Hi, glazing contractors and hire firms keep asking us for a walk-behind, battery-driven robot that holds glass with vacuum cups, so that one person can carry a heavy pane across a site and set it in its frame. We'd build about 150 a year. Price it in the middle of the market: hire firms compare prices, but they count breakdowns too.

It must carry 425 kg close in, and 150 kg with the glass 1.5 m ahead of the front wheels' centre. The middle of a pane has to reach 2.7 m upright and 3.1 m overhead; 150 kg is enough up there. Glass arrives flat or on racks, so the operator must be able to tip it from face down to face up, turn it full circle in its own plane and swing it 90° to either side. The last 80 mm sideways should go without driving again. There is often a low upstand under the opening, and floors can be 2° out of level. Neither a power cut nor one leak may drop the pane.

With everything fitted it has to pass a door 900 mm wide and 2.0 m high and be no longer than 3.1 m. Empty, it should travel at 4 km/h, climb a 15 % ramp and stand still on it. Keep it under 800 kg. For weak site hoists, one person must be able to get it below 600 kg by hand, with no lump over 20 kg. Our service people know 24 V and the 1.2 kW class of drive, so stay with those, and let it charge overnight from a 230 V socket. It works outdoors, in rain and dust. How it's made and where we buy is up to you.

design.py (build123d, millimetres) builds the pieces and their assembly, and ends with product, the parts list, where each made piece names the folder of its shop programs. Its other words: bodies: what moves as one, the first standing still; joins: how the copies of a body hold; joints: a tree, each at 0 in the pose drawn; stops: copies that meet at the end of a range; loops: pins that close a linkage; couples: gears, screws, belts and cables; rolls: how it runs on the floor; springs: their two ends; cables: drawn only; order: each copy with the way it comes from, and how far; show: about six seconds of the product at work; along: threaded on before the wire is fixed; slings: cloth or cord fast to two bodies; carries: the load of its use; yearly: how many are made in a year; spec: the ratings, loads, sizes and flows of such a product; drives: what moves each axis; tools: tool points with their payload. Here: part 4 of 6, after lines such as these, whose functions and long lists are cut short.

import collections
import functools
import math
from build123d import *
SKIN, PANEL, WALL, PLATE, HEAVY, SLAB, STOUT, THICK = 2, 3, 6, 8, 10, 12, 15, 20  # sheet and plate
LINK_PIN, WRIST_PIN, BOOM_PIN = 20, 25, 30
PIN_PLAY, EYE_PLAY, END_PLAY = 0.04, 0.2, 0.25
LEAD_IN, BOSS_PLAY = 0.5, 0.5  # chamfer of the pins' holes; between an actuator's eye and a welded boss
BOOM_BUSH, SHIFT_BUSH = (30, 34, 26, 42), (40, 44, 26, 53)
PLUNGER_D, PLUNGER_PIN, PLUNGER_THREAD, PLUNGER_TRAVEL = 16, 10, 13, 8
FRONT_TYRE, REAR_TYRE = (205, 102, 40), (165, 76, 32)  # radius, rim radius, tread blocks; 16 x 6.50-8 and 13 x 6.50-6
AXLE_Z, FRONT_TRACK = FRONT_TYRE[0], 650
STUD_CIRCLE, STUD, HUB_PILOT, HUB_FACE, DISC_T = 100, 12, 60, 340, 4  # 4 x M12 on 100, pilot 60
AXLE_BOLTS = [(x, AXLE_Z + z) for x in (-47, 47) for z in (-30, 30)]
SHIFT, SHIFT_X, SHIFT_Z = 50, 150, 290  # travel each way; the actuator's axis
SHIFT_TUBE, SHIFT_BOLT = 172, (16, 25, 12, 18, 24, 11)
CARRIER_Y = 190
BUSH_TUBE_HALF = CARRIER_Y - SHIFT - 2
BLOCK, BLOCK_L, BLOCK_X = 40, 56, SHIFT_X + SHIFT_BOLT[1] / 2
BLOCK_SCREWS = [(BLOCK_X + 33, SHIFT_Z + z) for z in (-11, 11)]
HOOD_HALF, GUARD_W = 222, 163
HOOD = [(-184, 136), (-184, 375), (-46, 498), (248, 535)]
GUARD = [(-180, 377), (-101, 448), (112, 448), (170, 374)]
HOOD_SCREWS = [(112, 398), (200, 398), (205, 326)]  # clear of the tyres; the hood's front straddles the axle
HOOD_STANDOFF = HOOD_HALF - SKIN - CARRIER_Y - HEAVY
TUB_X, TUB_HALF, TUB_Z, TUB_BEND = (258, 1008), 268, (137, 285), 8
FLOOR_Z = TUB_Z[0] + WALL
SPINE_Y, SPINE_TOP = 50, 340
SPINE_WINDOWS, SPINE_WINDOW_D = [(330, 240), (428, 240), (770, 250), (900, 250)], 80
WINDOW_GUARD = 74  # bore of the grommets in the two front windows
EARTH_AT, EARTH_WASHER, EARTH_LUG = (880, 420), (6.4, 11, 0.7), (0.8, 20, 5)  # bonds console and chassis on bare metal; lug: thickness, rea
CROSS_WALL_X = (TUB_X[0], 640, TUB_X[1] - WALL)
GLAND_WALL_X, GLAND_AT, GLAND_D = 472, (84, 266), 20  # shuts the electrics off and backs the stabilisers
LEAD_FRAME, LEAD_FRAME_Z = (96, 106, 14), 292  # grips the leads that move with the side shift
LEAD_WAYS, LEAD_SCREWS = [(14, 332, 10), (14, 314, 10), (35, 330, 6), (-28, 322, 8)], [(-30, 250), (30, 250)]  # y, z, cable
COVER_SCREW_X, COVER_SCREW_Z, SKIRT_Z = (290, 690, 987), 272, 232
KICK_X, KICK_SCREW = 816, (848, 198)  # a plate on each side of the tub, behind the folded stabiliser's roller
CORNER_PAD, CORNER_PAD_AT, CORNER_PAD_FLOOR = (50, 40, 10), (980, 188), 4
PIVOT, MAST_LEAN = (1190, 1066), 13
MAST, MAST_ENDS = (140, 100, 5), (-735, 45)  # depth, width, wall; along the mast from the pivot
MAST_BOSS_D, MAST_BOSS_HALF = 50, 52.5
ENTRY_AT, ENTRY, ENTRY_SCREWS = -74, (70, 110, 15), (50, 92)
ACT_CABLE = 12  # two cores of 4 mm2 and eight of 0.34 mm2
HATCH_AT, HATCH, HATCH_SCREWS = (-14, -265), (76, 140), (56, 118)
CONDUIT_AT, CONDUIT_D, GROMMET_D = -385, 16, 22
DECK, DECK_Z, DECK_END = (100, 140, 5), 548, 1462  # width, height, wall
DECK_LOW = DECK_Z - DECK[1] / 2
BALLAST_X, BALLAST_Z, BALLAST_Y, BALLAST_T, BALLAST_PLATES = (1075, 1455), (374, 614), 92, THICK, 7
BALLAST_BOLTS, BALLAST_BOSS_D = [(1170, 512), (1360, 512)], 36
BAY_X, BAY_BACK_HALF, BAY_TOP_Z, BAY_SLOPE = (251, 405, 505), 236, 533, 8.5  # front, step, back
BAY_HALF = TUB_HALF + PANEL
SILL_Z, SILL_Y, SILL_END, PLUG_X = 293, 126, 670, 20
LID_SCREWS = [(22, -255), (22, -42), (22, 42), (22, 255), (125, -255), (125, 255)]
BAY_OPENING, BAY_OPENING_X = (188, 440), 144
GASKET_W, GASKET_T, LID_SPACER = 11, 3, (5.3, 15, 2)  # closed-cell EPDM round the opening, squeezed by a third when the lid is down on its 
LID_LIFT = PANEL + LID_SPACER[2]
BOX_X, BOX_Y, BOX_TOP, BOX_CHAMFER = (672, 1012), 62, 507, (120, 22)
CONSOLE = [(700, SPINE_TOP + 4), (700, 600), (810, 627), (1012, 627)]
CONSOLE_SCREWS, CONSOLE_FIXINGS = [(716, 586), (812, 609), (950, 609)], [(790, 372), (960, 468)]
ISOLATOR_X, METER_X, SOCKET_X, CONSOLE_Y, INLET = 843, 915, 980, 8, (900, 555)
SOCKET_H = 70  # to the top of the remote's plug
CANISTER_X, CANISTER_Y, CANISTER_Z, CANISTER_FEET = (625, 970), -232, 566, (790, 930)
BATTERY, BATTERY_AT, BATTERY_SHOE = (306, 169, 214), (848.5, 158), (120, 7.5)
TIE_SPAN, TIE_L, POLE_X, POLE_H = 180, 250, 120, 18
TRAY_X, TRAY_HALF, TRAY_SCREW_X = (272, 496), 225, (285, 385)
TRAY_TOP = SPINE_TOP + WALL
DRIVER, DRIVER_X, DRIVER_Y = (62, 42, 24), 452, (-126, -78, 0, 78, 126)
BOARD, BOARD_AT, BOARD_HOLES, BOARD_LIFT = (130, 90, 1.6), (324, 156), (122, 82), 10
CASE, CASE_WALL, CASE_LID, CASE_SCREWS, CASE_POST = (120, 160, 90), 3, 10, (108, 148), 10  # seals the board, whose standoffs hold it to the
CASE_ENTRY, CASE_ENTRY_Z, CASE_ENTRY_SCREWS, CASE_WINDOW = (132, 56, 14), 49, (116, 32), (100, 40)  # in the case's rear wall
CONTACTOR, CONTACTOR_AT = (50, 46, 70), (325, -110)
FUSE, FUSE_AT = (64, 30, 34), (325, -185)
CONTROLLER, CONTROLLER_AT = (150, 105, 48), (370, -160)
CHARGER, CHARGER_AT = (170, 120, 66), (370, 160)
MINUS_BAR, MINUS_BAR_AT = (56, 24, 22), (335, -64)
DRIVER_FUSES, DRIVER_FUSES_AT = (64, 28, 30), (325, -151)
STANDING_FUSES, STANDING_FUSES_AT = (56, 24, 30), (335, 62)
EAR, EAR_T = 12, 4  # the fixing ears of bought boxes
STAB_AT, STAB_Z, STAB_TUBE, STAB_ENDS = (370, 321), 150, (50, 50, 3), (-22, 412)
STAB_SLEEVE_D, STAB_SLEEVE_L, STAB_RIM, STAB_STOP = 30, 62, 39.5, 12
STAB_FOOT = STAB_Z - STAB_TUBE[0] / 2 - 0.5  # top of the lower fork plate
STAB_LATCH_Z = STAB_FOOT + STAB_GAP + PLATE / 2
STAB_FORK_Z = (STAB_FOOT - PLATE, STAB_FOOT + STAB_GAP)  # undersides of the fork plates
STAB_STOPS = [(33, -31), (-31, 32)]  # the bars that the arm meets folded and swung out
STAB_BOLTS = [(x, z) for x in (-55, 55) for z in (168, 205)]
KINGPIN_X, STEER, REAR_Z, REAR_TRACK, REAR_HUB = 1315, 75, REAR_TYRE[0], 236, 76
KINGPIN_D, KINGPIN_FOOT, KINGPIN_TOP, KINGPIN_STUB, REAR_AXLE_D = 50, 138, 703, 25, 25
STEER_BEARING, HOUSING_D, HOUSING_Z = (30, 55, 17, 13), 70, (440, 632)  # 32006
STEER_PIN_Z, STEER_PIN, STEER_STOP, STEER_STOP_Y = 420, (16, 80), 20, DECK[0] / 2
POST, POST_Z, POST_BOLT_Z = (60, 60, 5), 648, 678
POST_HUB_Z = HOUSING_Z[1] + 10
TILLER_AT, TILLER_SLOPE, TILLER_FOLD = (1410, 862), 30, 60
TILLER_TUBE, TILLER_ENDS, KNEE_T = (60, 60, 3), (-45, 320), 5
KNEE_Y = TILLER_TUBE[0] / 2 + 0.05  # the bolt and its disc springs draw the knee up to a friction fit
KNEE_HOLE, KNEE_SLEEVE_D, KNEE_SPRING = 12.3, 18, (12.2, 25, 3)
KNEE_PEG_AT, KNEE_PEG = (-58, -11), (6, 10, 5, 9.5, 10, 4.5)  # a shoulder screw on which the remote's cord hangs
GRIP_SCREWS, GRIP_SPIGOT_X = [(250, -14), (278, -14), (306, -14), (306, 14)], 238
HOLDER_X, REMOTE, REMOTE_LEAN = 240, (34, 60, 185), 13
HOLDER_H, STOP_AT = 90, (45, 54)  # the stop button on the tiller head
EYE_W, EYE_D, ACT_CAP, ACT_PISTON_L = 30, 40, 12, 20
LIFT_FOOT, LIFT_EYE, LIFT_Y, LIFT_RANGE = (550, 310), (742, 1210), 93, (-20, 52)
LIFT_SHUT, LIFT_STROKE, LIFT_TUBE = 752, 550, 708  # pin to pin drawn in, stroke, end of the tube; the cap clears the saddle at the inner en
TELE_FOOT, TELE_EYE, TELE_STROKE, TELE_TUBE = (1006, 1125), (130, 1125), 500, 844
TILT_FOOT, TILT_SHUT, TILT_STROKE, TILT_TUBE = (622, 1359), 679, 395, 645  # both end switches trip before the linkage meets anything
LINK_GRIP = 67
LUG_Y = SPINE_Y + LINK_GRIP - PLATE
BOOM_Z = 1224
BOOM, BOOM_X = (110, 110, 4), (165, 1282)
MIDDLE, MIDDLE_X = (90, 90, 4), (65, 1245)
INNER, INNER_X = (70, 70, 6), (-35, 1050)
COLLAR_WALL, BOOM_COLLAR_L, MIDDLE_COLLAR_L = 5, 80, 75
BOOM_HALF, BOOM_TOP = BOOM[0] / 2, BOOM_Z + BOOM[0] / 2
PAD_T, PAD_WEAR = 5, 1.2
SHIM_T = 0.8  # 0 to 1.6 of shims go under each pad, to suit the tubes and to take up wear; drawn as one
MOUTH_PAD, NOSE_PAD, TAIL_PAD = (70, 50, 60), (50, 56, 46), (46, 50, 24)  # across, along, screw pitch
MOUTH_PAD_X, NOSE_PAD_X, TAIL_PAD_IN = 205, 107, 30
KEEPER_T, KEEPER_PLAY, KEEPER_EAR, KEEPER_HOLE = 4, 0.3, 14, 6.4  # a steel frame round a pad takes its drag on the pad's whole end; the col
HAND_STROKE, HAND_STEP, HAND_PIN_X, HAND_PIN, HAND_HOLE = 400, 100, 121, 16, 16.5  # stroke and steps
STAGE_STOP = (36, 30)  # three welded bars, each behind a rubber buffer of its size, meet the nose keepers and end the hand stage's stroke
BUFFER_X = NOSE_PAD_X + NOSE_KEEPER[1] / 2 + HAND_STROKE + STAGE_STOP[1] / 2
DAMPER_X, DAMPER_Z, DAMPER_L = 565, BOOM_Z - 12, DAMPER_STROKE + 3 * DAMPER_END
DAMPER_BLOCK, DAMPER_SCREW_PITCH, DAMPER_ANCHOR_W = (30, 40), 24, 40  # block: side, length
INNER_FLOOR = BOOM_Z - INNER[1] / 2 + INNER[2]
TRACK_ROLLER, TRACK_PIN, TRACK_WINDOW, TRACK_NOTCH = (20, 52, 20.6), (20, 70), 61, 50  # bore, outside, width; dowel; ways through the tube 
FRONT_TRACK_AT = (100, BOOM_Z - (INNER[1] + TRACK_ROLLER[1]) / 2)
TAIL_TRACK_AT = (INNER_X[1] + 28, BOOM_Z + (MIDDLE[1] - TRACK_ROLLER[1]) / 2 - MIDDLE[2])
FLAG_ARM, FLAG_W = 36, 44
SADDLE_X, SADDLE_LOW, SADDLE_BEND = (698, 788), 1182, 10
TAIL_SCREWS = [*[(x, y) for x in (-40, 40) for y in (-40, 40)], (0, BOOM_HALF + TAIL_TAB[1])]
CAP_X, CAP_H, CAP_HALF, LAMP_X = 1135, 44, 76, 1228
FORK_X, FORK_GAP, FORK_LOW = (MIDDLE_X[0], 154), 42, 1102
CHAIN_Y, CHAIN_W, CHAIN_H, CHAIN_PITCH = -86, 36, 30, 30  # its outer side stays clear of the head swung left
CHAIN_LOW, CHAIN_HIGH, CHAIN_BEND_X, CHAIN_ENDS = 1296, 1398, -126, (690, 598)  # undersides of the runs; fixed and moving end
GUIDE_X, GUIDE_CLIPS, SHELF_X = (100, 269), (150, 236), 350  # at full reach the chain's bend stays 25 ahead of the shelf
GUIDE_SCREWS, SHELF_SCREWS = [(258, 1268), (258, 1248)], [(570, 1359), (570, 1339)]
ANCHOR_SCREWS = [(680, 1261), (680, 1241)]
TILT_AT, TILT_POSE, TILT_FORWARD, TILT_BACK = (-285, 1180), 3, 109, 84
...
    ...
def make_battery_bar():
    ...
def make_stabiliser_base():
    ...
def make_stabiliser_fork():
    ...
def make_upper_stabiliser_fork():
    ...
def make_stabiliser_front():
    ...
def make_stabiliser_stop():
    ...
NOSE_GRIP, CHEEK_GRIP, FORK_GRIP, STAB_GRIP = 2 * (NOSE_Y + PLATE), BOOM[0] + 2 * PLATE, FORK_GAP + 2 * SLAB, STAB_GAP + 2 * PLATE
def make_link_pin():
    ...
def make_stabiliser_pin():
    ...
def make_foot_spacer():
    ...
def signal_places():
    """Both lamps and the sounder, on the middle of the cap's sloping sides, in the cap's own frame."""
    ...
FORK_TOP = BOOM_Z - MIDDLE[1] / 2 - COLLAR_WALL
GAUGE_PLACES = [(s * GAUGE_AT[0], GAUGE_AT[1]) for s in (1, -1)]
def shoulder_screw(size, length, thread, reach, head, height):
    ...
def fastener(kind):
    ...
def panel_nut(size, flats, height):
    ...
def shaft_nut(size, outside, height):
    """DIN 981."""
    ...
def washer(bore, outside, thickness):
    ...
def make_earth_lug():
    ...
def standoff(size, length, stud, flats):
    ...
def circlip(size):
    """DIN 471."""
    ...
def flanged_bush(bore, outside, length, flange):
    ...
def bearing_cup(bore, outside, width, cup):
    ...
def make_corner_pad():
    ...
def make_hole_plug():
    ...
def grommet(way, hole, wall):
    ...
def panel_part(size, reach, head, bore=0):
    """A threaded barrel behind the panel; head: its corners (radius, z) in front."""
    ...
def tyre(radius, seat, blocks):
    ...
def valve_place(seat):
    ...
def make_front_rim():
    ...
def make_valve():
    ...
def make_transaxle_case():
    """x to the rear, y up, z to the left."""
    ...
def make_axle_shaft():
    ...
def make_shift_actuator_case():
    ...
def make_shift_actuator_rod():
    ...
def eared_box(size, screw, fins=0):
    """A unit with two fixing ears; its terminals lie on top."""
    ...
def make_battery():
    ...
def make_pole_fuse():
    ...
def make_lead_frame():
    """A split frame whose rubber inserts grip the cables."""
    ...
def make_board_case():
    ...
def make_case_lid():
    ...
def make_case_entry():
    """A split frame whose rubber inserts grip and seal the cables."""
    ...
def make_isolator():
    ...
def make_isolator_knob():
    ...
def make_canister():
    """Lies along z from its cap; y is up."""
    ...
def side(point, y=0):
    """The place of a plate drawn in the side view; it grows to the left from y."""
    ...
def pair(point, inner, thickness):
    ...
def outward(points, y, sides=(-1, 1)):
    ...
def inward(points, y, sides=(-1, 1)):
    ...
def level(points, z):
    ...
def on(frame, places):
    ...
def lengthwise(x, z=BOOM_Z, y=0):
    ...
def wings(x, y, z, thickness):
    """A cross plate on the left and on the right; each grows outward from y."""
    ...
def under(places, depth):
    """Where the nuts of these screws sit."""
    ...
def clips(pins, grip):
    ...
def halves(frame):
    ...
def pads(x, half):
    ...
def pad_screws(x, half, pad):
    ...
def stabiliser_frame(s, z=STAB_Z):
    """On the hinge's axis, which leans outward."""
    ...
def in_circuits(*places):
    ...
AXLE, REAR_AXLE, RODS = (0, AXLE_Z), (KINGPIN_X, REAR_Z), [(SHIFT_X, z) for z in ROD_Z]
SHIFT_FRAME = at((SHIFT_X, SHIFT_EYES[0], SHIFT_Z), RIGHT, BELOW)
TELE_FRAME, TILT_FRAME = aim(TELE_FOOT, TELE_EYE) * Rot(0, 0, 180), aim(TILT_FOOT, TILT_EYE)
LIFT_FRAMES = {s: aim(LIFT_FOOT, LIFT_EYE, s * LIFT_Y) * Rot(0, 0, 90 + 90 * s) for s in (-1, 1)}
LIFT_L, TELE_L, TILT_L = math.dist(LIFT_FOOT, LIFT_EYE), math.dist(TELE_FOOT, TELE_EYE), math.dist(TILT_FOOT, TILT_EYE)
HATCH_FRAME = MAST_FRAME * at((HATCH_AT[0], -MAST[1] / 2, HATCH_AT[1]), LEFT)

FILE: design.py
ENTRY_FRAME = MAST_FRAME * at((-MAST[0] / 2, 0, ENTRY_AT), FORE, LEFT)
HOLDER_FRAME = TILLER_FRAME * Pos(HOLDER_X, 0, TILLER_TUBE[1] / 2)
REMOTE_FRAME = HOLDER_FRAME * Rot(0, TILLER_SLOPE - REMOTE_LEAN, 0) * Pos(0, 0, 16)
CAP_FRAME = lengthwise(CAP_X, BOOM_TOP)
COUPLER_TURN = Rot(0, 0, math.degrees(math.atan2(COUPLER_AT[1] - CRANK_AT[1], COUPLER_AT[0] - CRANK_AT[0])))
SWING_LOCK = SWING_FRAME * Pos(LOCK_R, 0, NOSE_GRIP / 2)
SWING_SWITCH_FRAME = SWING_FRAME * at((*SWING_SWITCH_AT, -NOSE_GRIP / 2), BELOW)
TURN_LOCK = HEAD_FRAME * at((INDEX_R, 0, -DISC_GAP - SLAB), BELOW)
MANIFOLD_FRAME, TANK_FRAME = Pos(*MANIFOLD_AT, WALL), Pos(*TANK_AT, WALL)
FOOT_PINS = outward([LIFT_FOOT], LUG_Y + PLATE)
NOSE_PINS = [side(point, -NOSE_GRIP / 2) for point in (TILT_AT, ROCKER_AT, TILT_FOOT)]
ROCKER_PINS = [side(point, -ROCKER_GRIP / 2) for point in (COUPLER_AT, TILT_EYE)]
SWING_PIN = [SWING_FRAME * Pos(0, 0, NOSE_GRIP / 2)]
CHEEK_PIN, FORK_PIN = [side(TELE_FOOT, -CHEEK_GRIP / 2)], [side(TELE_EYE, -FORK_GRIP / 2)]
STAB_PINS = [stabiliser_frame(s, STAB_FORK_Z[1] + PLATE) for s in (-1, 1)]
STAB_FIXINGS, COVER_SCREWS = shifted(STAB_BOLTS, (STAB_AT[0], 0)), [(x, COVER_SCREW_Z) for x in COVER_SCREW_X]
CONSOLE_TOP, BATTERY_TOP, SPINE_FACE = CONSOLE[-1][1], FLOOR_Z + BATTERY[2], SPINE_Y + PLATE
BATTERIES = [(BATTERY_AT[0], s * BATTERY_AT[1]) for s in (-1, 1)]
COUPLINGS = in_circuits(*[at((s * COUPLING_X, HEAD_BOX[1] / 2, COUPLING_Z), RIGHT) for s in (-1, 1)])
GAUGES = [HEAD_FRAME * at((x, y, 0), BELOW, FORE) for x, y in GAUGE_PLACES]
HAND_PIN_AT = side((HAND_PIN_X, BOOM_Z), -MIDDLE[0] / 2 - COLLAR_WALL)
CASE_FRAME = Pos(*BOARD_AT, TRAY_TOP)
BOARD_FRAME = CASE_FRAME * Pos(0, 0, CASE_WALL + BOARD_LIFT) * Rot(0, 0, -90)
CASE_ENTRY_FIXINGS = on(CASE_FRAME * CASE_ENTRY_FRAME, level(grid(*CASE_ENTRY_SCREWS), CASE_ENTRY[2]))
LID_FIXINGS, CANISTER_FIXINGS = on(LID_FRAME, level(LID_SCREWS, SKIN)), level(CANISTER_SCREWS, BOX_TOP + PANEL + EAR_T)
HEAD_LID_FIXINGS = in_circuits(*[at((HEAD_BOX[0] / 2 + SKIN, s * HEAD_LID_SCREW[0], HEAD_LID_SCREW[1]), AFT) for s in (-1, 1)])
CHAIN_FIXINGS = [level(screws, z + 3) for screws, z in zip(CHAIN_SCREWS, (CHAIN_LOW, CHAIN_HIGH))]
BALLAST_FACE_Y, ROLLER_LUG_Y, PAD_STACK = BALLAST_Y + (BALLAST_PLATES - 1) * BALLAST_T, INNER[0] / 2 - WALL, SHIM_T + PAD_T
FRONT_TRACK_ROLLERS = outward([FRONT_TRACK_AT], TRACK_ROLLER[2] / 2)
TAIL_TRACK_ROLLERS = outward([TAIL_TRACK_AT], ROLLER_LUG_Y - BOSS_PLAY - TRACK_ROLLER[2] / 2)
TRACKS = dict(zip([f"{name} {end} track roller" for end in ("front", "tail") for name in ("left", "right")], FRONT_TRACK_ROLLERS + TAIL_TRACK_ROLLERS))
SIDES = {"left": -1, "right": 1}
CUPS = {f"{level_name} {name} cup": (-s, up) for name, s in SIDES.items() for level_name, up in (("upper", 1), ("lower", -1))}


def stabiliser_lock(s):
    return stabiliser_frame(s, STAB_LATCH_Z) * lengthwise(STAB_RIM + 0.5 + PLUNGER_THREAD, 0)


def stabiliser_forks(z):
    return [stabiliser_frame(s, z + PLATE * (s > 0)) * Rot(90 + 90 * s, 0, 0) for s in (-1, 1)]


def sleeve_frame(s):
    return HEAD_FRAME * at((-s * UPRIGHT_X, 0, ARM_Z), (-s, 0, 0), (0, 0, s))


def arm_lock(s):
    return sleeve_frame(s) * at((0, SLEEVE[1] / 2 - SLEEVE[2] + PLUNGER_THREAD, 0), RIGHT)


def front_wheel(s):
    hub, wheel = outward([AXLE], 0, [s])[0], outward([AXLE], FRONT_TRACK / 2, [s])
    return {"Axle shaft": [hub], "Hub washer": [hub * Pos(0, 0, HUB_FACE + 14)], "Hub nut": [hub * Pos(0, 0, HUB_FACE + 18)], "Front rim": wheel, "Front tyre": wheel,
            "Front valve": [wheel[0] * valve_place(FRONT_TYRE[1])], "Wheel nut": on(hub, level(ring_of(STUD_CIRCLE / 2, 4, 45), HUB_FACE + DISC_T))}


def rear_wheel(s):
    wheel = outward([REAR_AXLE], REAR_TRACK / 2, [s])
    return {"Rear rim": wheel, "Rear tyre": wheel, "Rear valve": [wheel[0] * valve_place(REAR_TYRE[1])]}


def stabiliser(s):
    arm = stabiliser_frame(s) * lengthwise(0, 0)
    return {"Stabiliser arm": [arm], "Stabiliser sleeve": [stabiliser_frame(s, STAB_FOOT + 0.5)], "Stabiliser end": [arm * Pos(0, 0, STAB_ENDS[1])],
            "Latch block": [stabiliser_lock(s) * Pos(0, 0, -SLAB)], "Plunger body": [stabiliser_lock(s)], "Roller screw": [arm * Pos(0, 0, STAB_ENDS[1] + THICK)]}


def upright_frame(s):
    return HEAD_FRAME * at((-s * UPRIGHT_X, 0, UPRIGHT_Z), (0, -s, 0), (-s, 0, 0))


def cup_arm(s):
    return {"Arm sleeve": [sleeve_frame(s)], "Plunger boss": [arm_lock(s) * Pos(0, 0, SLEEVE[2] - PLUNGER_THREAD)], "Plunger body": [arm_lock(s)], "Upright": [upright_frame(s)],
            "Upright plug": [upright_frame(s) * at((0, 0, k * UPRIGHT_L / 2), (0, 0, k)) for k in (1, -1)],
            "Sleeve glide": [sleeve_frame(s) * at((0, 0, k * SLEEVE_L / 2), (0, 0, k)) for k in (1, -1)]}


def cup_holder(across, up):
    holder, stem = upright_frame(-across) * Pos(0, 0, across * up * CUP_Y), HEAD_FRAME * Pos(across * CUP_X, up * CUP_Y, 0)
    return {"Cup holder": [holder], "Stem guide": [stem * Pos(0, 0, GUIDE_Z[0])], "Holder nut": [holder * at((-HOLDER[0] / 2, 0, 0), FORE)],
            "Holder screw": [holder * at((-UPRIGHT[0] / 2 - 16, 0, 0), FORE)], "Cup spring": [stem * Pos(0, 0, GUIDE_Z[1])]}


def holder_pin(across, up):
    place = [HEAD_FRAME * at((across * UPRIGHT_X, up * CUP_Y, UPRIGHT_Z - HOLDER[0] / 2), BELOW, FORE)]
    return {"Holder pin": place, "Holder pin ring": place}


def cup(across, up):
    centre = HEAD_FRAME * Pos(across * CUP_X, up * CUP_Y, CUP_Z)
    disc = [centre * Rot(0, 0, 90 * up)]
    return {"Cup stem": [centre], "Stem nut": [centre * at((0, 0, GUIDE_Z[0] - CUP_Z), BELOW)], "Cup plate": disc, "Cup seal": disc, "Cup cover": disc,
            "Cup elbow": [centre * at((0, up * CUP_PORT_R, CUP_BOSS), BELOW, (-across, 0, 0))]}


LINKS = {
    "axle": {
        "Carrier plate": pair(AXLE, CARRIER_Y, HEAVY),
        "Shift rod": [side(point) for point in RODS],
        "Rod washer": outward(RODS, CARRIER_Y + HEAVY),
        "Rod bolt": outward(RODS, CARRIER_Y + HEAVY + 3),
        "Shift block": [lengthwise(BLOCK_X, SHIFT_Z, SHIFT_EYES[0])],
        "Block bolt": outward(BLOCK_SCREWS, CARRIER_Y + HEAVY, [-1]),
        "Shift screw": [at((BLOCK_X, SHIFT_EYES[0], SHIFT_Z), FORE)],
        "Shift actuator case": [SHIFT_FRAME],
        "Transaxle case": [side(AXLE)],
        "Axle bolt": outward(AXLE_BOLTS, CARRIER_Y + HEAVY),
        "Hood standoff": outward(HOOD_SCREWS, CARRIER_Y + HEAVY),
        "Hood skin": [side(HOOD[0])],
        "Hood side": pair(HOOD[0], HOOD_HALF - SKIN, SKIN),
        "Left mudguard": [side(GUARD[1], -HOOD_HALF)],
        "Right mudguard": [side(GUARD[1], HOOD_HALF)],
        "Hood screw": outward(HOOD_SCREWS, HOOD_HALF),
    },
    **{f"{name} front wheel": front_wheel(s) for name, s in SIDES.items()},
    "chassis": {
        "Tub": [Pos(TUB_X[0], 0, TUB_Z[0])],
        "Spine": pair(LIFT_FOOT, SPINE_Y, PLATE),
        "Front tie": [lengthwise(CROSS_WALL_X[0], FLOOR_Z)],
        "Spine tie": [lengthwise(x, FLOOR_Z) for x in CROSS_WALL_X[1:]],
        "Gland wall": wings(GLAND_WALL_X, SPINE_FACE, FLOOR_Z, WALL),
        "Power gland": [lengthwise(GLAND_WALL_X + WALL, GLAND_AT[1], s * GLAND_AT[0]) for s in (-1, 1)],
        "Window guard": outward(SPINE_WINDOWS[:2], SPINE_FACE),
        "Earth washer": outward([EARTH_AT], SPINE_FACE + SKIN, [1]),
        "Earth lug": outward([EARTH_AT], SPINE_FACE + SKIN + EARTH_WASHER[2], [1]),
        "Earth screw": outward([EARTH_AT], SPINE_FACE + SKIN + EARTH_WASHER[2] + EARTH_LUG[0], [1]),
        "Lead frame": [lengthwise(CROSS_WALL_X[0], LEAD_FRAME_Z)],
        "Lead frame screw": [at((CROSS_WALL_X[0] - LEAD_FRAME[2], y, z), FORE) for y, z in LEAD_SCREWS],
        "Cross wall": [place for x in CROSS_WALL_X for place in wings(x, SPINE_FACE, FLOOR_Z, WALL)],
        "Battery shoe": level(shifted(BATTERIES, (-BATTERY[0] / 2 - 0.5, 0)), FLOOR_Z),
        "Foot lug": pair(LIFT_FOOT, LUG_Y, PLATE),
        "Bush tube": [side(point) for point in RODS],
        "Shift bush": outward(RODS, BUSH_TUBE_HALF),
        "Mast": [MAST_FRAME],
        "Mast top": [MAST_FRAME * Pos(0, 0, MAST_ENDS[1])],
        "Mast boss": [side(PIVOT)],
        "Boom bush": outward([PIVOT], MAST_BOSS_HALF),
        "Deck": [lengthwise(KINGPIN_X, DECK_Z)],
        "Deck end": [lengthwise(DECK_END, DECK_Z)],
        "Kingpin housing": [Pos(KINGPIN_X, 0, HOUSING_Z[0])],
        "Housing nut": [Pos(KINGPIN_X, 0, DECK_LOW + DECK[1])],
        "Steering stop": level([(KINGPIN_X + STEER_STOP_X - STEER_STOP / 2, s * (STEER_STOP_Y + STEER_STOP / 2)) for s in (-1, 1)], STEER_PIN_Z - 10),
        "Steering bearing cup": [at((KINGPIN_X, 0, HOUSING_Z[0] + STEER_BEARING[2]), BELOW), Pos(KINGPIN_X, 0, HOUSING_Z[1] - STEER_BEARING[2])],
        "Ballast boss": outward(BALLAST_BOLTS, DECK[0] / 2),
        "Ballast plate": [pair(BALLAST_BOLTS[0], BALLAST_Y + k * BALLAST_T, BALLAST_T)[n] for n in (0, 1) for k in range(BALLAST_PLATES - 1)],
        "Ballast face": [side(BALLAST_BOLTS[0], -BALLAST_FACE_Y), at((BALLAST_BOLTS[1][0], BALLAST_FACE_Y, BALLAST_BOLTS[1][1]), RIGHT, FORE)],
        "Ballast screw": outward(BALLAST_BOLTS, BALLAST_FACE_Y + BALLAST_T),
        "Shift block": [lengthwise(BLOCK_X, SHIFT_Z, SHIFT_EYES[1])],
        "Block bolt": inward(BLOCK_SCREWS, SPINE_Y, [1]),
        "Shift screw": [at((BLOCK_X, SHIFT_EYES[1], SHIFT_Z), FORE)],
        "Shift actuator rod": [SHIFT_FRAME * Pos(0, 0, SHIFT_EYES[1] - SHIFT_EYES[0])],
        "Link pin": FOOT_PINS,
        "Foot spacer": outward([LIFT_FOOT], SPINE_FACE),
        "Stabiliser base": pair((STAB_AT[0], STAB_Z), TUB_HALF, PLATE),
        "Stabiliser fork": stabiliser_forks(STAB_FORK_Z[0]),
        "Upper stabiliser fork": stabiliser_forks(STAB_FORK_Z[1]),
        "Stabiliser stop": [stabiliser_frame(s, STAB_FOOT) * Pos(x, s * y, 0) for s in (-1, 1) for x, y in STAB_STOPS],
        "Stabiliser front": [stabiliser_frame(s, STAB_FORK_Z[0]) * place for s, place in zip((-1, 1), wings(-STAB_RIM - PANEL, -STAB_ROOTS[0], 0, PANEL))],
        "Stabiliser bolt": outward(STAB_FIXINGS, TUB_HALF + PLATE),
        "Stabiliser nut": inward(STAB_FIXINGS, TUB_HALF - WALL),
        "Stabiliser pin": STAB_PINS,
        "Circlip": clips(FOOT_PINS, LINK_GRIP) + clips(STAB_PINS, STAB_GRIP),
        "Traction controller": level([CONTROLLER_AT], FLOOR_Z),
        "Charger": level([CHARGER_AT], FLOOR_Z),
        "Controller screw": level(CONTROLLER_SCREWS, FLOOR_Z + EAR_T),
        "Tray": [Pos(sum(TRAY_X) / 2, 0, SPINE_TOP)],
        "Tray screw": level(TRAY_SCREWS, TRAY_TOP),
        "Motor driver": level([(DRIVER_X, y) for y in DRIVER_Y], TRAY_TOP),
        "Contactor": level([CONTACTOR_AT], TRAY_TOP),
        "Main fuse": level([FUSE_AT], TRAY_TOP),
        "Minus bar": level([MINUS_BAR_AT], TRAY_TOP),
        "Driver fuses": level([DRIVER_FUSES_AT], TRAY_TOP),
        "Standing fuses": level([STANDING_FUSES_AT], TRAY_TOP),
        "Unit screw": level(TRAY_FIXINGS, TRAY_TOP + EAR_T),
        "Board case": [CASE_FRAME],
        "Case entry": [CASE_FRAME * CASE_ENTRY_FRAME],
        "Case entry screw": CASE_ENTRY_FIXINGS,
        "Case entry nut": under(CASE_ENTRY_FIXINGS, CASE_ENTRY[2] + CASE_WALL),
        "Board standoff": level(BOARD_POSTS, TRAY_TOP + CASE_WALL),
        "Logic board": [BOARD_FRAME],
        "Board screw": on(BOARD_FRAME, level(BOARD_SCREWS, BOARD[2])),
        "Case lid": [CASE_FRAME * Pos(0, 0, CASE[2]) * Rot(180, 0, 0)],
        "Case screw": on(CASE_FRAME, level(grid(*CASE_SCREWS), CASE[2])),
        "Battery": level(BATTERIES, FLOOR_Z),
        "Pole fuse": level(shifted(BATTERIES[:1], (POLE_X, 0)), BATTERY_TOP + POLE_H),
        "Battery bar": level(BATTERIES, BATTERY_TOP),
        "Tie rod": level(TIE_RODS, TUB_Z[0] - 10 + TIE_L),
        "Tie nut": [at((x, y, TUB_Z[0]), BELOW) for x, y in TIE_RODS] + level(TIE_RODS, BATTERY_TOP + WALL),
        "Bay wall": [Pos(BAY_X[0], 0, SKIRT_Z)],
        "Bay back": [Pos(BAY_X[2], 0, SILL_Z)],
        "Sill": [Pos(BAY_X[1], -TUB_HALF, SILL_Z) * Rot(180, 0, 0), Pos(BAY_X[1], TUB_HALF, SILL_Z - SKIN)],
        "Bay rim": [BAY_FRAME],
        "Lid gasket": [BAY_FRAME * Pos(BAY_OPENING_X, 0, PANEL)],
        "Lid spacer": on(BAY_FRAME, level(LID_SCREWS, PANEL)),
        "Bay lid": [LID_FRAME],
        "Hole plug": [BAY_FRAME * Pos(PLUG_X, 0, PANEL)],
        "Lid screw": LID_FIXINGS,
        "Lip screw": LIP_FIXINGS,
        "Weld nut": under(LID_FIXINGS, SKIN + LID_LIFT) + under(CANISTER_FIXINGS, EAR_T + PANEL) + under(LIP_FIXINGS, 2 * SKIN),
        "Left box wall": [Pos(*BOX_CORNER, SKIRT_Z)],
        "Right box wall": [Pos(BOX_CORNER[0], -BOX_CORNER[1], SKIRT_Z)],
        "Left box top": [Pos(*BOX_CORNER, BOX_TOP)],
        "Right box top": [Pos(BOX_CORNER[0], -BOX_CORNER[1], BOX_TOP + PANEL) * Rot(180, 0, 0)],
        "Cover screw": outward(COVER_SCREWS[:1], BAY_HALF) + outward(COVER_SCREWS[1:], TUB_HALF + SKIN),
        "Kick plate": pair(KICK_SCREW, TUB_HALF, SKIN),
        "Kick screw": outward([KICK_SCREW], TUB_HALF + SKIN),
        "Corner pad": outward([CORNER_PAD_AT], TUB_HALF + SKIN),
        "Corner screw": outward([CORNER_PAD_AT], TUB_HALF + SKIN + CORNER_PAD_FLOOR),
        "Canister": [lengthwise(CANISTER_X[0], CANISTER_Z, CANISTER_Y)],
        "Canister screw": CANISTER_FIXINGS,
        "Left console side": [side(CONSOLE[1], -SPINE_FACE)],
        "Right console side": [side(CONSOLE[1], SPINE_FACE + SKIN)],
        "Console top": [side(CONSOLE[1])],
        "Console rail": pair(CONSOLE[1], SPINE_FACE - WALL, WALL),
        "Console screw": outward(CONSOLE_SCREWS, SPINE_FACE + SKIN),
        "Console fixing": outward(CONSOLE_FIXINGS, SPINE_FACE + SKIN),
        "Isolator": [Pos(ISOLATOR_X, CONSOLE_Y, CONSOLE_TOP)],
        "Isolator knob": [Pos(ISOLATOR_X, CONSOLE_Y, CONSOLE_TOP)],
        "Battery meter": [Pos(METER_X, CONSOLE_Y, CONSOLE_TOP)],
        "Remote socket": [Pos(SOCKET_X, CONSOLE_Y, CONSOLE_TOP)],
        "Mains inlet": outward([INLET], SPINE_FACE + SKIN, [1]),
        "Panel nut": [at((x, CONSOLE_Y, CONSOLE_TOP - PANEL), BELOW) for x in (ISOLATOR_X, SOCKET_X)],
        "Meter nut": [at((METER_X, CONSOLE_Y, CONSOLE_TOP - PANEL), BELOW)],
        "Inlet nut": inward([INLET], SPINE_FACE, [1]),
        "Grommet": [MAST_FRAME * lengthwise(MAST[0] / 2, CONDUIT_AT)],
        "Mast hatch": [HATCH_FRAME],
        "Hatch screw": on(HATCH_FRAME, level(grid(*HATCH_SCREWS), SKIN)),
        "Entry plate": [ENTRY_FRAME],
        "Entry screw": on(ENTRY_FRAME, level(grid(*ENTRY_SCREWS), ENTRY[2])),
    },
    **{f"{name} stabiliser": stabiliser(s) for name, s in SIDES.items()},
    **{f"{name} roller": {"Roller": [stabiliser_frame(s) * lengthwise(STAB_ENDS[1] + THICK + 0.5, 0)]} for name, s in SIDES.items()},
    **{f"{name} latch": {"Plunger knob": [stabiliser_lock(s)]} for name, s in SIDES.items()},
    "steering": {
        "Kingpin": [Pos(KINGPIN_X, 0, REAR_Z)],
        "Load sensor": [side(REAR_AXLE)],
        "Axle key screw": [lengthwise(KINGPIN_X + KINGPIN_D / 2, REAR_Z)],
        "Steering dowel": [lengthwise(KINGPIN_X - KINGPIN_D / 2 + 5, STEER_PIN_Z)],
        "Steering bearing cone": [at((KINGPIN_X, 0, HOUSING_Z[0] + STEER_BEARING[2]), BELOW), Pos(KINGPIN_X, 0, HOUSING_Z[1] - STEER_BEARING[2])],
        "Kingpin nut": [Pos(KINGPIN_X, 0, HOUSING_Z[1])],
        "Rear wheel sleeve": outward([REAR_AXLE], REAR_TRACK / 2),
        "Axle washer": outward([REAR_AXLE], (REAR_TRACK + REAR_HUB) / 2),
        "Rear wheel bolt": outward([REAR_AXLE], (REAR_TRACK + REAR_HUB) / 2 + 2.5),
        "Post hub": [Pos(KINGPIN_X, 0, POST_HUB_Z)],
        "Tiller post": [Pos(KINGPIN_X, 0, POST_Z)],
        "Post bolt": [lengthwise(KINGPIN_X + POST[0] / 2, POST_BOLT_Z)],
        "Post nut": [at((KINGPIN_X - POST[0] / 2, 0, POST_BOLT_Z), FORE)],
        "Knee plate": on(TILLER_FRAME, pair((0, 0), KNEE_Y, KNEE_T)),
        "Knee top": [TILLER_FRAME * Pos(0, 0, TILLER_TUBE[1] / 2)],
        "Cord peg": on(TILLER_FRAME, outward([KNEE_PEG_AT], KNEE_Y + KNEE_T, [-1])),
        "Knee spring": outward([TILLER_AT], KNEE_Y + KNEE_T),
        "Knee washer": outward([TILLER_AT], KNEE_Y + KNEE_T + KNEE_SPRING[2]),
        "Knee bolt": outward([TILLER_AT], KNEE_Y + KNEE_T + KNEE_SPRING[2] + 2.5, [-1]),
        "Knee nut": outward([TILLER_AT], KNEE_Y + KNEE_T + KNEE_SPRING[2] + 2.5, [1]),
    },
    **{f"{name} rear wheel": rear_wheel(s) for name, s in SIDES.items()},
    "tiller": {
        "Tiller arm": [TILLER_FRAME * lengthwise(0, 0)],
        "Tiller head": [GRIP_FRAME],
        "Stop button": [GRIP_FRAME * Pos(STOP_AT[0], 0, STOP_AT[1])],
        "Grip screw": on(TILLER_FRAME, outward(GRIP_SCREWS, TILLER_TUBE[0] / 2)),
        "Remote holder": [HOLDER_FRAME * side((0, 0))],
        "Tiller sleeve": [side(TILLER_AT, TILLER_TUBE[0] / 2)],
    },
    "remote": {"Remote": [REMOTE_FRAME], "Remote stop button": [REMOTE_FRAME * REMOTE_STOP]},

    "boom": {
        "Boom": [lengthwise(BOOM_X[0])],
        "Boom collar": halves(lengthwise(BOOM_X[0])),
        "Cheek": pair(PIVOT, BOOM_HALF, PLATE),
        "Saddle": [lengthwise(SADDLE_X[0], BOOM_TOP)],
        "Saddle gusset": [place for x in (SADDLE_X[0], SADDLE_X[1] - WALL) for place in wings(x, BOOM_HALF, BOOM_TOP, WALL)],
        "Saddle boss": outward([LIFT_EYE], BOOM_HALF),
        "Saddle screw": outward([LIFT_EYE], LIFT_Y - EYE_W / 2 - END_PLAY),
        "Tail frame": [lengthwise(BOOM_X[1])],
        "Chain guide": [lengthwise(GUIDE_X[0], CHAIN_LOW)],
        "Guide screw": outward(GUIDE_SCREWS, BOOM_HALF + PANEL, [-1]),
        "Mouth shim": pads(MOUTH_PAD_X, BOOM_HALF - BOOM[2] - SHIM_T),
        "Mouth pad": pads(MOUTH_PAD_X, BOOM_HALF - BOOM[2] - PAD_STACK),
        "Mouth keeper": pads(MOUTH_PAD_X, BOOM_HALF - BOOM[2] - KEEPER_T),
        "Pad screw": pad_screws(MOUTH_PAD_X, BOOM_HALF + COLLAR_WALL, MOUTH_PAD),
        "Boom pin": [side(PIVOT)],
        "Pin flag": [side(PIVOT, -CHEEK_GRIP / 2)],
        "Flag bolt": [side((PIVOT[0], PIVOT[1] + FLAG_ARM), -CHEEK_GRIP / 2 - PLATE)],
        "Cheek pin": CHEEK_PIN,
        "Cheek spacer": inward([TELE_FOOT], BOOM_HALF),
        "Circlip": clips(CHEEK_PIN, CHEEK_GRIP),
        "Inclinometer": [Pos(SENSOR_X, 0, BOOM_TOP)],
        "Inclinometer screw": level(shifted(ears(SENSOR), (SENSOR_X, 0)), BOOM_TOP + EAR_T),
        "Tail cover": [lengthwise(BOOM_X[1] + PLATE)],
        "Cap back": [lengthwise(BOOM_X[1] + PLATE, BOOM_TOP)],
        "Cap hood": [CAP_FRAME],
        "Cap front": [CAP_FRAME * Pos(0, 0, -SKIN)],
        "Tail screw": on(lengthwise(BOOM_X[1]), level(TAIL_SCREWS, PLATE + PANEL)),
        "Warning lamp": on(CAP_FRAME, signal_places()[:2]),
        "Cable gland": [CAP_FRAME * at((0, CAP_H / 2, -SKIN), BELOW)],
        "Sounder": on(CAP_FRAME, signal_places()[2:]),
        "Lock nut": [CAP_FRAME * place * at((0, 0, -SKIN), BELOW) for place in signal_places()] + [CAP_FRAME * Pos(0, CAP_H / 2, 0)],
        "Chain anchor": [lengthwise(CHAIN_ENDS[0], CHAIN_LOW)],
        "Anchor screw": outward(ANCHOR_SCREWS, BOOM_HALF + PANEL, [-1]),
        "Energy chain": [side((CHAIN_BEND_X, (CHAIN_LOW + CHAIN_HIGH + CHAIN_H) / 2), CHAIN_Y)],
        "Chain screw": CHAIN_FIXINGS[0],
        "Chain nut": under(CHAIN_FIXINGS[0], 3 + PANEL),
    },
    **{f"{name} lift case": {"Lift actuator drive": [LIFT_FRAMES[s]], "Lift actuator tube": [LIFT_FRAMES[s]], "Lift actuator cap": [LIFT_FRAMES[s] * Pos(0, 0, LIFT_TUBE)]} for name, s in SIDES.items()},
    **{f"{name} lift rod": {"Lift actuator rod": [LIFT_FRAMES[s] * Pos(0, 0, LIFT_L)]} for name, s in SIDES.items()},
    "middle stage": {
        "Middle stage": [lengthwise(MIDDLE_X[0])],
        "Middle collar": [lengthwise(MIDDLE_X[0])],
        "Right middle collar": [lengthwise(MIDDLE_X[0])],
        "Fork plate": pair(TELE_EYE, FORK_GAP / 2, SLAB),
        "Fork web": [lengthwise(FORK_X[0], FORK_TOP)],
        "Fork pin": FORK_PIN,
        "Circlip": clips(FORK_PIN, FORK_GRIP),
        "Track pin": [side(FRONT_TRACK_AT, TRACK_PIN[1] / 2)],
        "Track roller ring": FRONT_TRACK_ROLLERS,
        "Damper anchor": [lengthwise(MIDDLE_X[1])],
        "Damper rod": [at((MIDDLE_X[1], 0, DAMPER_Z), FORE)],
        "Damper nut": [lengthwise(MIDDLE_X[1] + PLATE, DAMPER_Z)],
        "Tail keeper": pads(MIDDLE_X[1] - TAIL_PAD_IN, MIDDLE[0] / 2),
        "Tail shim": pads(MIDDLE_X[1] - TAIL_PAD_IN, MIDDLE[0] / 2),
        "Tail pad": pads(MIDDLE_X[1] - TAIL_PAD_IN, MIDDLE[0] / 2 + SHIM_T),
        "Tail pad screw": pad_screws(MIDDLE_X[1] - TAIL_PAD_IN, MIDDLE[0] / 2 + PAD_STACK - PAD_WEAR, TAIL_PAD),
        "Nose shim": pads(NOSE_PAD_X, MIDDLE[0] / 2 - MIDDLE[2] - SHIM_T)[:3],
        "Nose pad": pads(NOSE_PAD_X, MIDDLE[0] / 2 - MIDDLE[2] - PAD_STACK)[:3],
        "Nose keeper": pads(NOSE_PAD_X, MIDDLE[0] / 2 - MIDDLE[2] - KEEPER_T)[:3],
        "Pad screw": pad_screws(NOSE_PAD_X, MIDDLE[0] / 2 + COLLAR_WALL, NOSE_PAD)[:6],
    },
    "telescope case": {"Telescope actuator drive": [TELE_FRAME], "Telescope actuator tube": [TELE_FRAME], "Telescope actuator cap": [TELE_FRAME * Pos(0, 0, TELE_TUBE)]},
    "telescope rod": {"Telescope actuator rod": [TELE_FRAME * Pos(0, 0, TELE_L)]},
    "stage pin": {"Stage pin": [HAND_PIN_AT], "Stage pin ring": [HAND_PIN_AT]},
    "nose": {
        "Inner stage": [lengthwise(INNER_X[0])],
        "Bulkhead": [lengthwise(x) for x in BULKHEAD_X],
        "Nose plate": pair(TILT_AT, NOSE_Y, PLATE),
        "Chain shelf": [lengthwise(CHAIN_ENDS[1], CHAIN_HIGH)],
        "Shelf screw": outward(SHELF_SCREWS, NOSE_Y + PLATE + PANEL, [-1]),
        "Chain screw": CHAIN_FIXINGS[1],
        "Head plug": [HEAD_PLUG_FRAME],
        "Clip screw": [HEAD_PLUG_FRAME * Pos(0, *PLUG_CLIP[1:])],
        "Chain nut": under(CHAIN_FIXINGS[1], 3 + PANEL),
        "Nose rib": level([(NOSE_RIB_X[0], s * (NOSE_Y - NOSE_RIB_W / 2)) for s in (-1, 1)], NOSE_RIB_Z),
        "Roller lug": pair(TAIL_TRACK_AT, ROLLER_LUG_Y, WALL),
        "Track pin": [side(TAIL_TRACK_AT, TRACK_PIN[1] / 2)],
        "Track roller ring": TAIL_TRACK_ROLLERS,
        "Tail shim": pads(INNER_X[1] - TAIL_PAD_IN, INNER[0] / 2),
        "Tail pad": pads(INNER_X[1] - TAIL_PAD_IN, INNER[0] / 2 + SHIM_T),
        "Tail pad screw": pad_screws(INNER_X[1] - TAIL_PAD_IN, INNER[0] / 2 + PAD_STACK - PAD_WEAR, TAIL_PAD),
        "Stop buffer": pads(BUFFER_X, INNER[0] / 2)[:3],
        "Stop bar": pads(BUFFER_X + STAGE_STOP[1], INNER[0] / 2)[:3],
        "Damper block": [Pos(DAMPER_X - DAMPER_BLOCK[0] / 2, 0, INNER_FLOOR)],
        "Damper screw": [at((DAMPER_X - DAMPER_BLOCK[0] / 2, s * DAMPER_SCREW_PITCH / 2, INNER_FLOOR - INNER[2]), BELOW) for s in (-1, 1)],
        "Damper case": [lengthwise(DAMPER_X, DAMPER_Z)],
        "Nose spacer": inward([TILT_FOOT], NOSE_Y),
        "Wrist pin": NOSE_PINS,
        "Wrist circlip": clips(NOSE_PINS, NOSE_GRIP),
    },
    **{name: {"Track roller": [place]} for name, place in TRACKS.items()},
    "tilt case": {"Tilt actuator drive": [TILT_FRAME], "Tilt actuator tube": [TILT_FRAME], "Tilt actuator cap": [TILT_FRAME * Pos(0, 0, TILT_TUBE)]},
    "tilt rod": {"Tilt actuator rod": [TILT_FRAME * Pos(0, 0, TILT_L)]},
    "rocker": {
        "Rocker": pair(ROCKER_AT, ROCKER_Y, HEAVY),
        "Tilt hub": [side(ROCKER_AT)],
        "Wrist bush": outward([ROCKER_AT], TILT_HUB_HALF),
        "Rocker pin": ROCKER_PINS,
        "Wrist circlip": clips(ROCKER_PINS, ROCKER_GRIP),
    },
    "coupler": {
        "Coupler": [place * COUPLER_TURN for place in pair(CRANK_AT, COUPLER_Y, STOUT)],
        "Coupler bridge": [side(COUPLER_AT) * COUPLER_TURN * Pos(-COUPLER_R - 6, 0, 0)],
        "Link bush": inward([CRANK_AT, COUPLER_AT], COUPLER_Y),
    },
    "knuckle": {
        "Tongue": [WRIST_FRAME * side((0, 0), TONGUE_T / 2)],
        "Tilt hub": [side(TILT_AT)],
        "Barrel": [SWING_FRAME],
        "Sector": on(SWING_FRAME, [Pos(0, 0, -BARREL_HALF), Pos(0, 0, BARREL_HALF - SLAB)]),
        "Wrist bush": outward([TILT_AT], TILT_HUB_HALF) + [SWING_FRAME * at((0, 0, s * BARREL_HALF), (0, 0, s)) for s in (-1, 1)],
        "Crank pin": [WRIST_FRAME * side(CRANK)],
        "Crank key screw": [WRIST_FRAME * Pos(CRANK[0], 0, CRANK[1] + CRANK_R)],
    },
    "yoke": {
        "Yoke lug": on(SWING_FRAME, [Pos(0, 0, -YOKE_GAP / 2 - STOUT), Pos(0, 0, YOKE_GAP / 2)]),
        "Yoke web": [SWING_FRAME * side((YOKE_L, 0), s * (YOKE_WEB[1] + SLAB / 2)) for s in (-1, 1)],
        "Index disc": [HEAD_FRAME * Pos(0, 0, -DISC_GAP - SLAB)],
        "Spindle": [HEAD_FRAME],
        "Wrist pin": SWING_PIN,
        "Wrist circlip": clips(SWING_PIN, NOSE_GRIP),
        "Swing switch": [SWING_SWITCH_FRAME],
        "Plunger body": [TURN_LOCK],
        "Head bearing cone": on(HEAD_FRAME, [at((0, 0, WALL + HEAD_BEARING[2]), BELOW), Pos(0, 0, HEAD_HUB_L - HEAD_BEARING[2])]),
        "Spindle nut": [HEAD_FRAME * Pos(0, 0, HEAD_HUB_L)],
        "Slip ring core": [HEAD_FRAME * Pos(0, 0, HEAD_HUB_L + RING_LIFT)],
    },
    "swing lock": {"Swing lock pin": [SWING_LOCK], "Swing lock ring": [SWING_LOCK]},
    "rotation lock": {"Plunger knob": [TURN_LOCK]},
    "head": {
        "Head back": [HEAD_FRAME],
        "Head wall": in_circuits(Location()),
        "Arm socket": in_circuits(at((SOCKET_IN, 0, WALL + SOCKET[0] / 2), AFT, BELOW)),
        "Side arm": in_circuits(at((ARM_X[0], 0, ARM_Z), AFT, BELOW)),
        "Arm screw": in_circuits(*[at((x, 0, 0), BELOW) for x in ARM_SCREW_X]),
        "Arm plug": in_circuits(at((ARM_X[1], 0, ARM_Z), AFT)),
        "Head hub": [HEAD_FRAME],
        "Hub screw": on(HEAD_FRAME, level(grid(*HUB_SCREWS), HEAD_HUB_L)),
        "Hub bridge": [HEAD_FRAME * Pos(0, 0, WALL + SOCKET[1])],
        "Nut bar": in_circuits(Pos(ARM_X[0], 0, WALL + SOCKET[2] + ARM[2])),
        "Head bearing cup": on(HEAD_FRAME, [at((0, 0, WALL + HEAD_BEARING[2]), BELOW), Pos(0, 0, HEAD_HUB_L - HEAD_BEARING[2])]),
        "Ring standoff": on(HEAD_FRAME, level(RING_POSTS, HEAD_HUB_L)),
        "Slip ring case": [HEAD_FRAME * Pos(0, 0, HEAD_HUB_L + RING_LIFT)],
        "Ring screw": on(HEAD_FRAME, level(RING_POSTS, HEAD_HUB_L + RING_LIFT + 3)),
        "Vacuum pump": in_circuits(Pos(*PUMP_AT, WALL)),
        "Vacuum tank": in_circuits(TANK_FRAME),
        "Pump screw": on(HEAD_FRAME, level(HEAD_FIXINGS, WALL + EAR_T)),
        "Check valve": in_circuits(TANK_FRAME * at((TANK[1] / 2, 0, TANK_Z), AFT, LEFT)),
        "Vacuum filter": in_circuits(MANIFOLD_FRAME * MANIFOLD_TOP[0]),
        "Manifold": in_circuits(MANIFOLD_FRAME),
        "Manifold screw": in_circuits(*on(MANIFOLD_FRAME, level(MANIFOLD_SCREWS, MANIFOLD[0]))),
        "Hose elbow": in_circuits(MANIFOLD_FRAME * MANIFOLD_END),
        "Hose fitting": in_circuits(*on(MANIFOLD_FRAME, MANIFOLD_TOP[1:])),
        "Vacuum switch": in_circuits(TANK_FRAME * TANK_PORTS[2]),
        "Vacuum alarm": in_circuits(MANIFOLD_FRAME * MANIFOLD_SIDE[0]),
        "Grip switch": in_circuits(MANIFOLD_FRAME * MANIFOLD_SIDE[1]),
        "Release valve": in_circuits(TANK_FRAME * TANK_PORTS[1]),
        "Green gauge": GAUGES[:1],
        "Red gauge": GAUGES[1:],
        "Gauge dial": GAUGES,
        "Gauge pointer": [gauge * Rot(0, 0, -45) for gauge in GAUGES],
        "Gauge screw": [gauge * place for gauge in GAUGES for place in level(GAUGE_SCREWS, 3)],
        "Hose coupling": COUPLINGS,
        "Lock nut": [coupling * at((0, 0, -PANEL), BELOW) for coupling in COUPLINGS],
        "Head lid": [HEAD_FRAME],
        "Head lid screw": HEAD_LID_FIXINGS,
        "Weld nut": under(HEAD_LID_FIXINGS, SKIN + PANEL),
    },
    **{f"{name} arm": cup_arm(s) for name, s in SIDES.items()},
    **{f"{name} arm lock": {"Plunger knob": [arm_lock(s)]} for name, s in SIDES.items()},
    **{f"{name} holder": cup_holder(*where) for name, where in CUPS.items()},
    **{f"{name} pin": holder_pin(*where) for name, where in CUPS.items()},
    **{name: cup(*where) for name, where in CUPS.items()},
}

PLACES, BODIES = {}, {}  # copies are numbered through the links in this order
for link, kinds in LINKS.items():
    for kind, places in kinds.items():
        before = PLACES.setdefault(kind, [])
        BODIES.setdefault(link, []).extend(f"{kind}-{len(before) + k + 1}" for k in range(len(places)))
        before.extend(places)


def placed(kind, piece=None):
    piece = piece or fastener(kind)
    return [place * piece for place in PLACES[kind]]


if __name__ == "__main__":
    assembly = Compound(children=[
        *placed("Carrier plate", make_carrier_plate()),  # Carrier plate
        *placed("Shift rod", make_shift_rod()),  # Shift rod
        *placed("Rod washer", washer(13, 37, 3)),  # Rod washer
        *placed("Rod bolt"),  # Rod bolt
        *placed("Shift block", make_shift_block()),  # Shift block
        *placed("Block bolt"),  # Block bolt
        *placed("Shift screw", shoulder_screw(*SHIFT_BOLT)),  # Shift screw
        *placed("Shift actuator case", make_shift_actuator_case()),  # Shift actuator case
        *placed("Transaxle case", make_transaxle_case()),  # Transaxle case
        *placed("Axle bolt"),  # Axle bolt
        *placed("Hood standoff", standoff(6, HOOD_STANDOFF, 10, 10)),  # Hood standoff
        *placed("Hood skin", make_hood_skin()),  # Hood skin
        *placed("Hood side", make_hood_side()),  # Hood side
        *placed("Left mudguard", make_left_mudguard()),  # Left mudguard
        *placed("Right mudguard", make_right_mudguard()),  # Right mudguard
        *placed("Hood screw"),  # Hood screw
        *placed("Axle shaft", make_axle_shaft()),  # Axle shaft
        *placed("Hub washer", washer(17, 50, 4)),  # Hub washer
        *placed("Hub nut"),  # Hub nut
        *placed("Front rim", make_front_rim()),  # Front rim
        *placed("Front tyre", tyre(*FRONT_TYRE)),  # Front tyre
        *placed("Front valve", make_valve()),  # Front valve
        *placed("Wheel nut"),  # Wheel nut
        *placed("Tub", make_tub()),  # Tub
        *placed("Spine", make_spine()),  # Spine
        *placed("Front tie", make_front_tie()),  # Front tie
        *placed("Spine tie", make_spine_tie()),  # Spine tie
        *placed("Gland wall", make_gland_wall()),  # Gland wall
        *placed("Power gland", panel_part(GLAND_D, 9, [(13, 0), (13, 7), (11.5, 7), (12, 21, 3), (8, 27)], ACT_CABLE + 0.2)),  # Power gland
        *placed("Window guard", grommet(WINDOW_GUARD, SPINE_WINDOW_D, PLATE)),  # Window guard
        *placed("Earth washer", washer(*EARTH_WASHER)),  # Earth washer
        *placed("Earth lug", make_earth_lug()),  # Earth lug
        *placed("Earth screw"),  # Earth screw
        *placed("Lead frame", make_lead_frame()),  # Lead frame
        *placed("Lead frame screw"),  # Lead frame screw
        *placed("Cross wall", make_cross_wall()),  # Cross wall
        *placed("Battery shoe", make_battery_shoe()),  # Battery shoe
        *placed("Foot lug", make_foot_lug()),  # Foot lug
        *placed("Bush tube", make_bush_tube()),  # Bush tube
        *placed("Shift bush", flanged_bush(*SHIFT_BUSH)),  # Shift bush
        *placed("Mast", make_mast()),  # Mast
        *placed("Mast top", make_mast_top()),  # Mast top
        *placed("Mast boss", make_mast_boss()),  # Mast boss
        *placed("Boom bush", flanged_bush(*BOOM_BUSH)),  # Boom bush
        *placed("Deck", make_deck()),  # Deck
        *placed("Deck end", make_deck_end()),  # Deck end
        *placed("Kingpin housing", make_kingpin_housing()),  # Kingpin housing
        *placed("Housing nut", shaft_nut(HOUSING_D, 92, 12)),  # Housing nut
        *placed("Steering stop", make_steering_stop()),  # Steering stop
        *placed("Steering bearing cup", bearing_cup(*STEER_BEARING)),  # Steering bearing cup
        *placed("Ballast boss", make_ballast_boss()),  # Ballast boss
        *placed("Ballast plate", make_ballast_plate()),  # Ballast plate
        *placed("Ballast face", make_ballast_face()),  # Ballast face
        *placed("Ballast screw"),  # Ballast screw
        *placed("Shift actuator rod", make_shift_actuator_rod()),  # Shift actuator rod
        *placed("Link pin", make_link_pin()),  # Link pin
        *placed("Foot spacer", make_foot_spacer()),  # Foot spacer
        *placed("Stabiliser base", make_stabiliser_base()),  # Stabiliser base
        *placed("Stabiliser fork", make_stabiliser_fork()),  # Stabiliser fork
        *placed("Upper stabiliser fork", make_upper_stabiliser_fork()),  # Upper stabiliser fork
        *placed("Stabiliser stop", make_stabiliser_stop()),  # Stabiliser stop
        *placed("Stabiliser front", make_stabiliser_front()),  # Stabiliser front
        *placed("Stabiliser bolt"),  # Stabiliser bolt
        *placed("Stabiliser nut"),  # Stabiliser nut
        *placed("Stabiliser pin", make_stabiliser_pin()),  # Stabiliser pin
        *placed("Circlip", circlip(LINK_PIN)),  # Circlip
        *placed("Traction controller", eared_box(CONTROLLER, 5, 8)),  # Traction controller
        *placed("Charger", eared_box(CHARGER, 5, 9)),  # Charger
        *placed("Controller screw"),  # Controller screw
        *placed("Tray", make_tray()),  # Tray
        *placed("Tray screw"),  # Tray screw
        *placed("Motor driver", eared_box(DRIVER, 4)),  # Motor driver
        *placed("Contactor", eared_box(CONTACTOR, 4)),  # Contactor
        *placed("Main fuse", eared_box(FUSE, 4)),  # Main fuse
        *placed("Minus bar", eared_box(MINUS_BAR, 4)),  # Minus bar
        *placed("Driver fuses", eared_box(DRIVER_FUSES, 4)),  # Driver fuses
        *placed("Standing fuses", eared_box(STANDING_FUSES, 4)),  # Standing fuses
        *placed("Unit screw"),  # Unit screw
        *placed("Board case", make_board_case()),  # Board case
        *placed("Case entry", make_case_entry()),  # Case entry
        *placed("Case entry screw"),  # Case entry screw
        *placed("Case entry nut"),  # Case entry nut
        *placed("Board standoff", standoff(3, BOARD_LIFT, 8, 5.5)),  # Board standoff
        *placed("Logic board", make_logic_board()),  # Logic board
        *placed("Board screw"),  # Board screw
        *placed("Case lid", make_case_lid()),  # Case lid
        *placed("Case screw"),  # Case screw
        *placed("Battery", make_battery()),  # Battery
        *placed("Pole fuse", make_pole_fuse()),  # Pole fuse
        *placed("Battery bar", make_battery_bar()),  # Battery bar
        *placed("Tie rod"),  # Tie rod
        *placed("Tie nut"),  # Tie nut
        *placed("Bay wall", make_bay_wall()),  # Bay wall
        *placed("Bay back", make_bay_back()),  # Bay back
        *placed("Sill", make_sill()),  # Sill
        *placed("Bay rim", make_bay_rim()),  # Bay rim
        *placed("Lid gasket", make_lid_gasket()),  # Lid gasket
        *placed("Lid spacer", washer(*LID_SPACER)),  # Lid spacer
        *placed("Bay lid", make_bay_lid()),  # Bay lid
        *placed("Hole plug", make_hole_plug()),  # Hole plug
        *placed("Lid screw"),  # Lid screw
        *placed("Lip screw"),  # Lip screw
        *placed("Weld nut"),  # Weld nut
        *placed("Left box wall", make_left_box_wall()),  # Left box wall
        *placed("Right box wall", make_right_box_wall()),  # Right box wall
        *placed("Left box top", make_left_box_top()),  # Left box top
        *placed("Right box top", make_right_box_top()),  # Right box top
        *placed("Cover screw"),  # Cover screw
        *placed("Kick plate", make_kick_plate()),  # Kick plate
        *placed("Kick screw"),  # Kick screw
        *placed("Corner pad", make_corner_pad()),  # Corner pad
        *placed("Corner screw"),  # Corner screw
        *placed("Canister", make_canister()),  # Canister
        *placed("Canister screw"),  # Canister screw
        *placed("Left console side", make_left_console_side()),  # Left console side
        *placed("Right console side", make_right_console_side()),  # Right console side
        *placed("Console top", make_console_top()),  # Console top
        *placed("Console rail", make_console_rail()),  # Console rail
        *placed("Console screw"),  # Console screw
        *placed("Console fixing"),  # Console fixing
        *placed("Isolator", make_isolator()),  # Isolator
        *placed("Isolator knob", make_isolator_knob()),  # Isolator knob
        *placed("Battery meter", panel_part(52, 30, [(30, 0), (30, 4, 2), (27, 6)])),  # Battery meter
        *placed("Remote socket", panel_part(25, 26, [(17, 0), (17, 5), (14, 5), (14, 42, 3), (7, 52), (6, SOCKET_H)])),  # Remote socket
        *placed("Mains inlet", panel_part(32, 30, [(24, 0), (24, 4), (20, 4), (20, 16, 3)])),  # Mains inlet
        *placed("Panel nut", panel_nut(25, 30, 3.5)),  # Panel nut
        *placed("Meter nut", panel_nut(52, 60, 5)),  # Meter nut
        *placed("Inlet nut", panel_nut(32, 36, 4)),  # Inlet nut
        *placed("Grommet", grommet(CONDUIT_D, GROMMET_D, MAST[2])),  # Grommet
        *placed("Mast hatch", make_mast_hatch()),  # Mast hatch
        *placed("Hatch screw"),  # Hatch screw
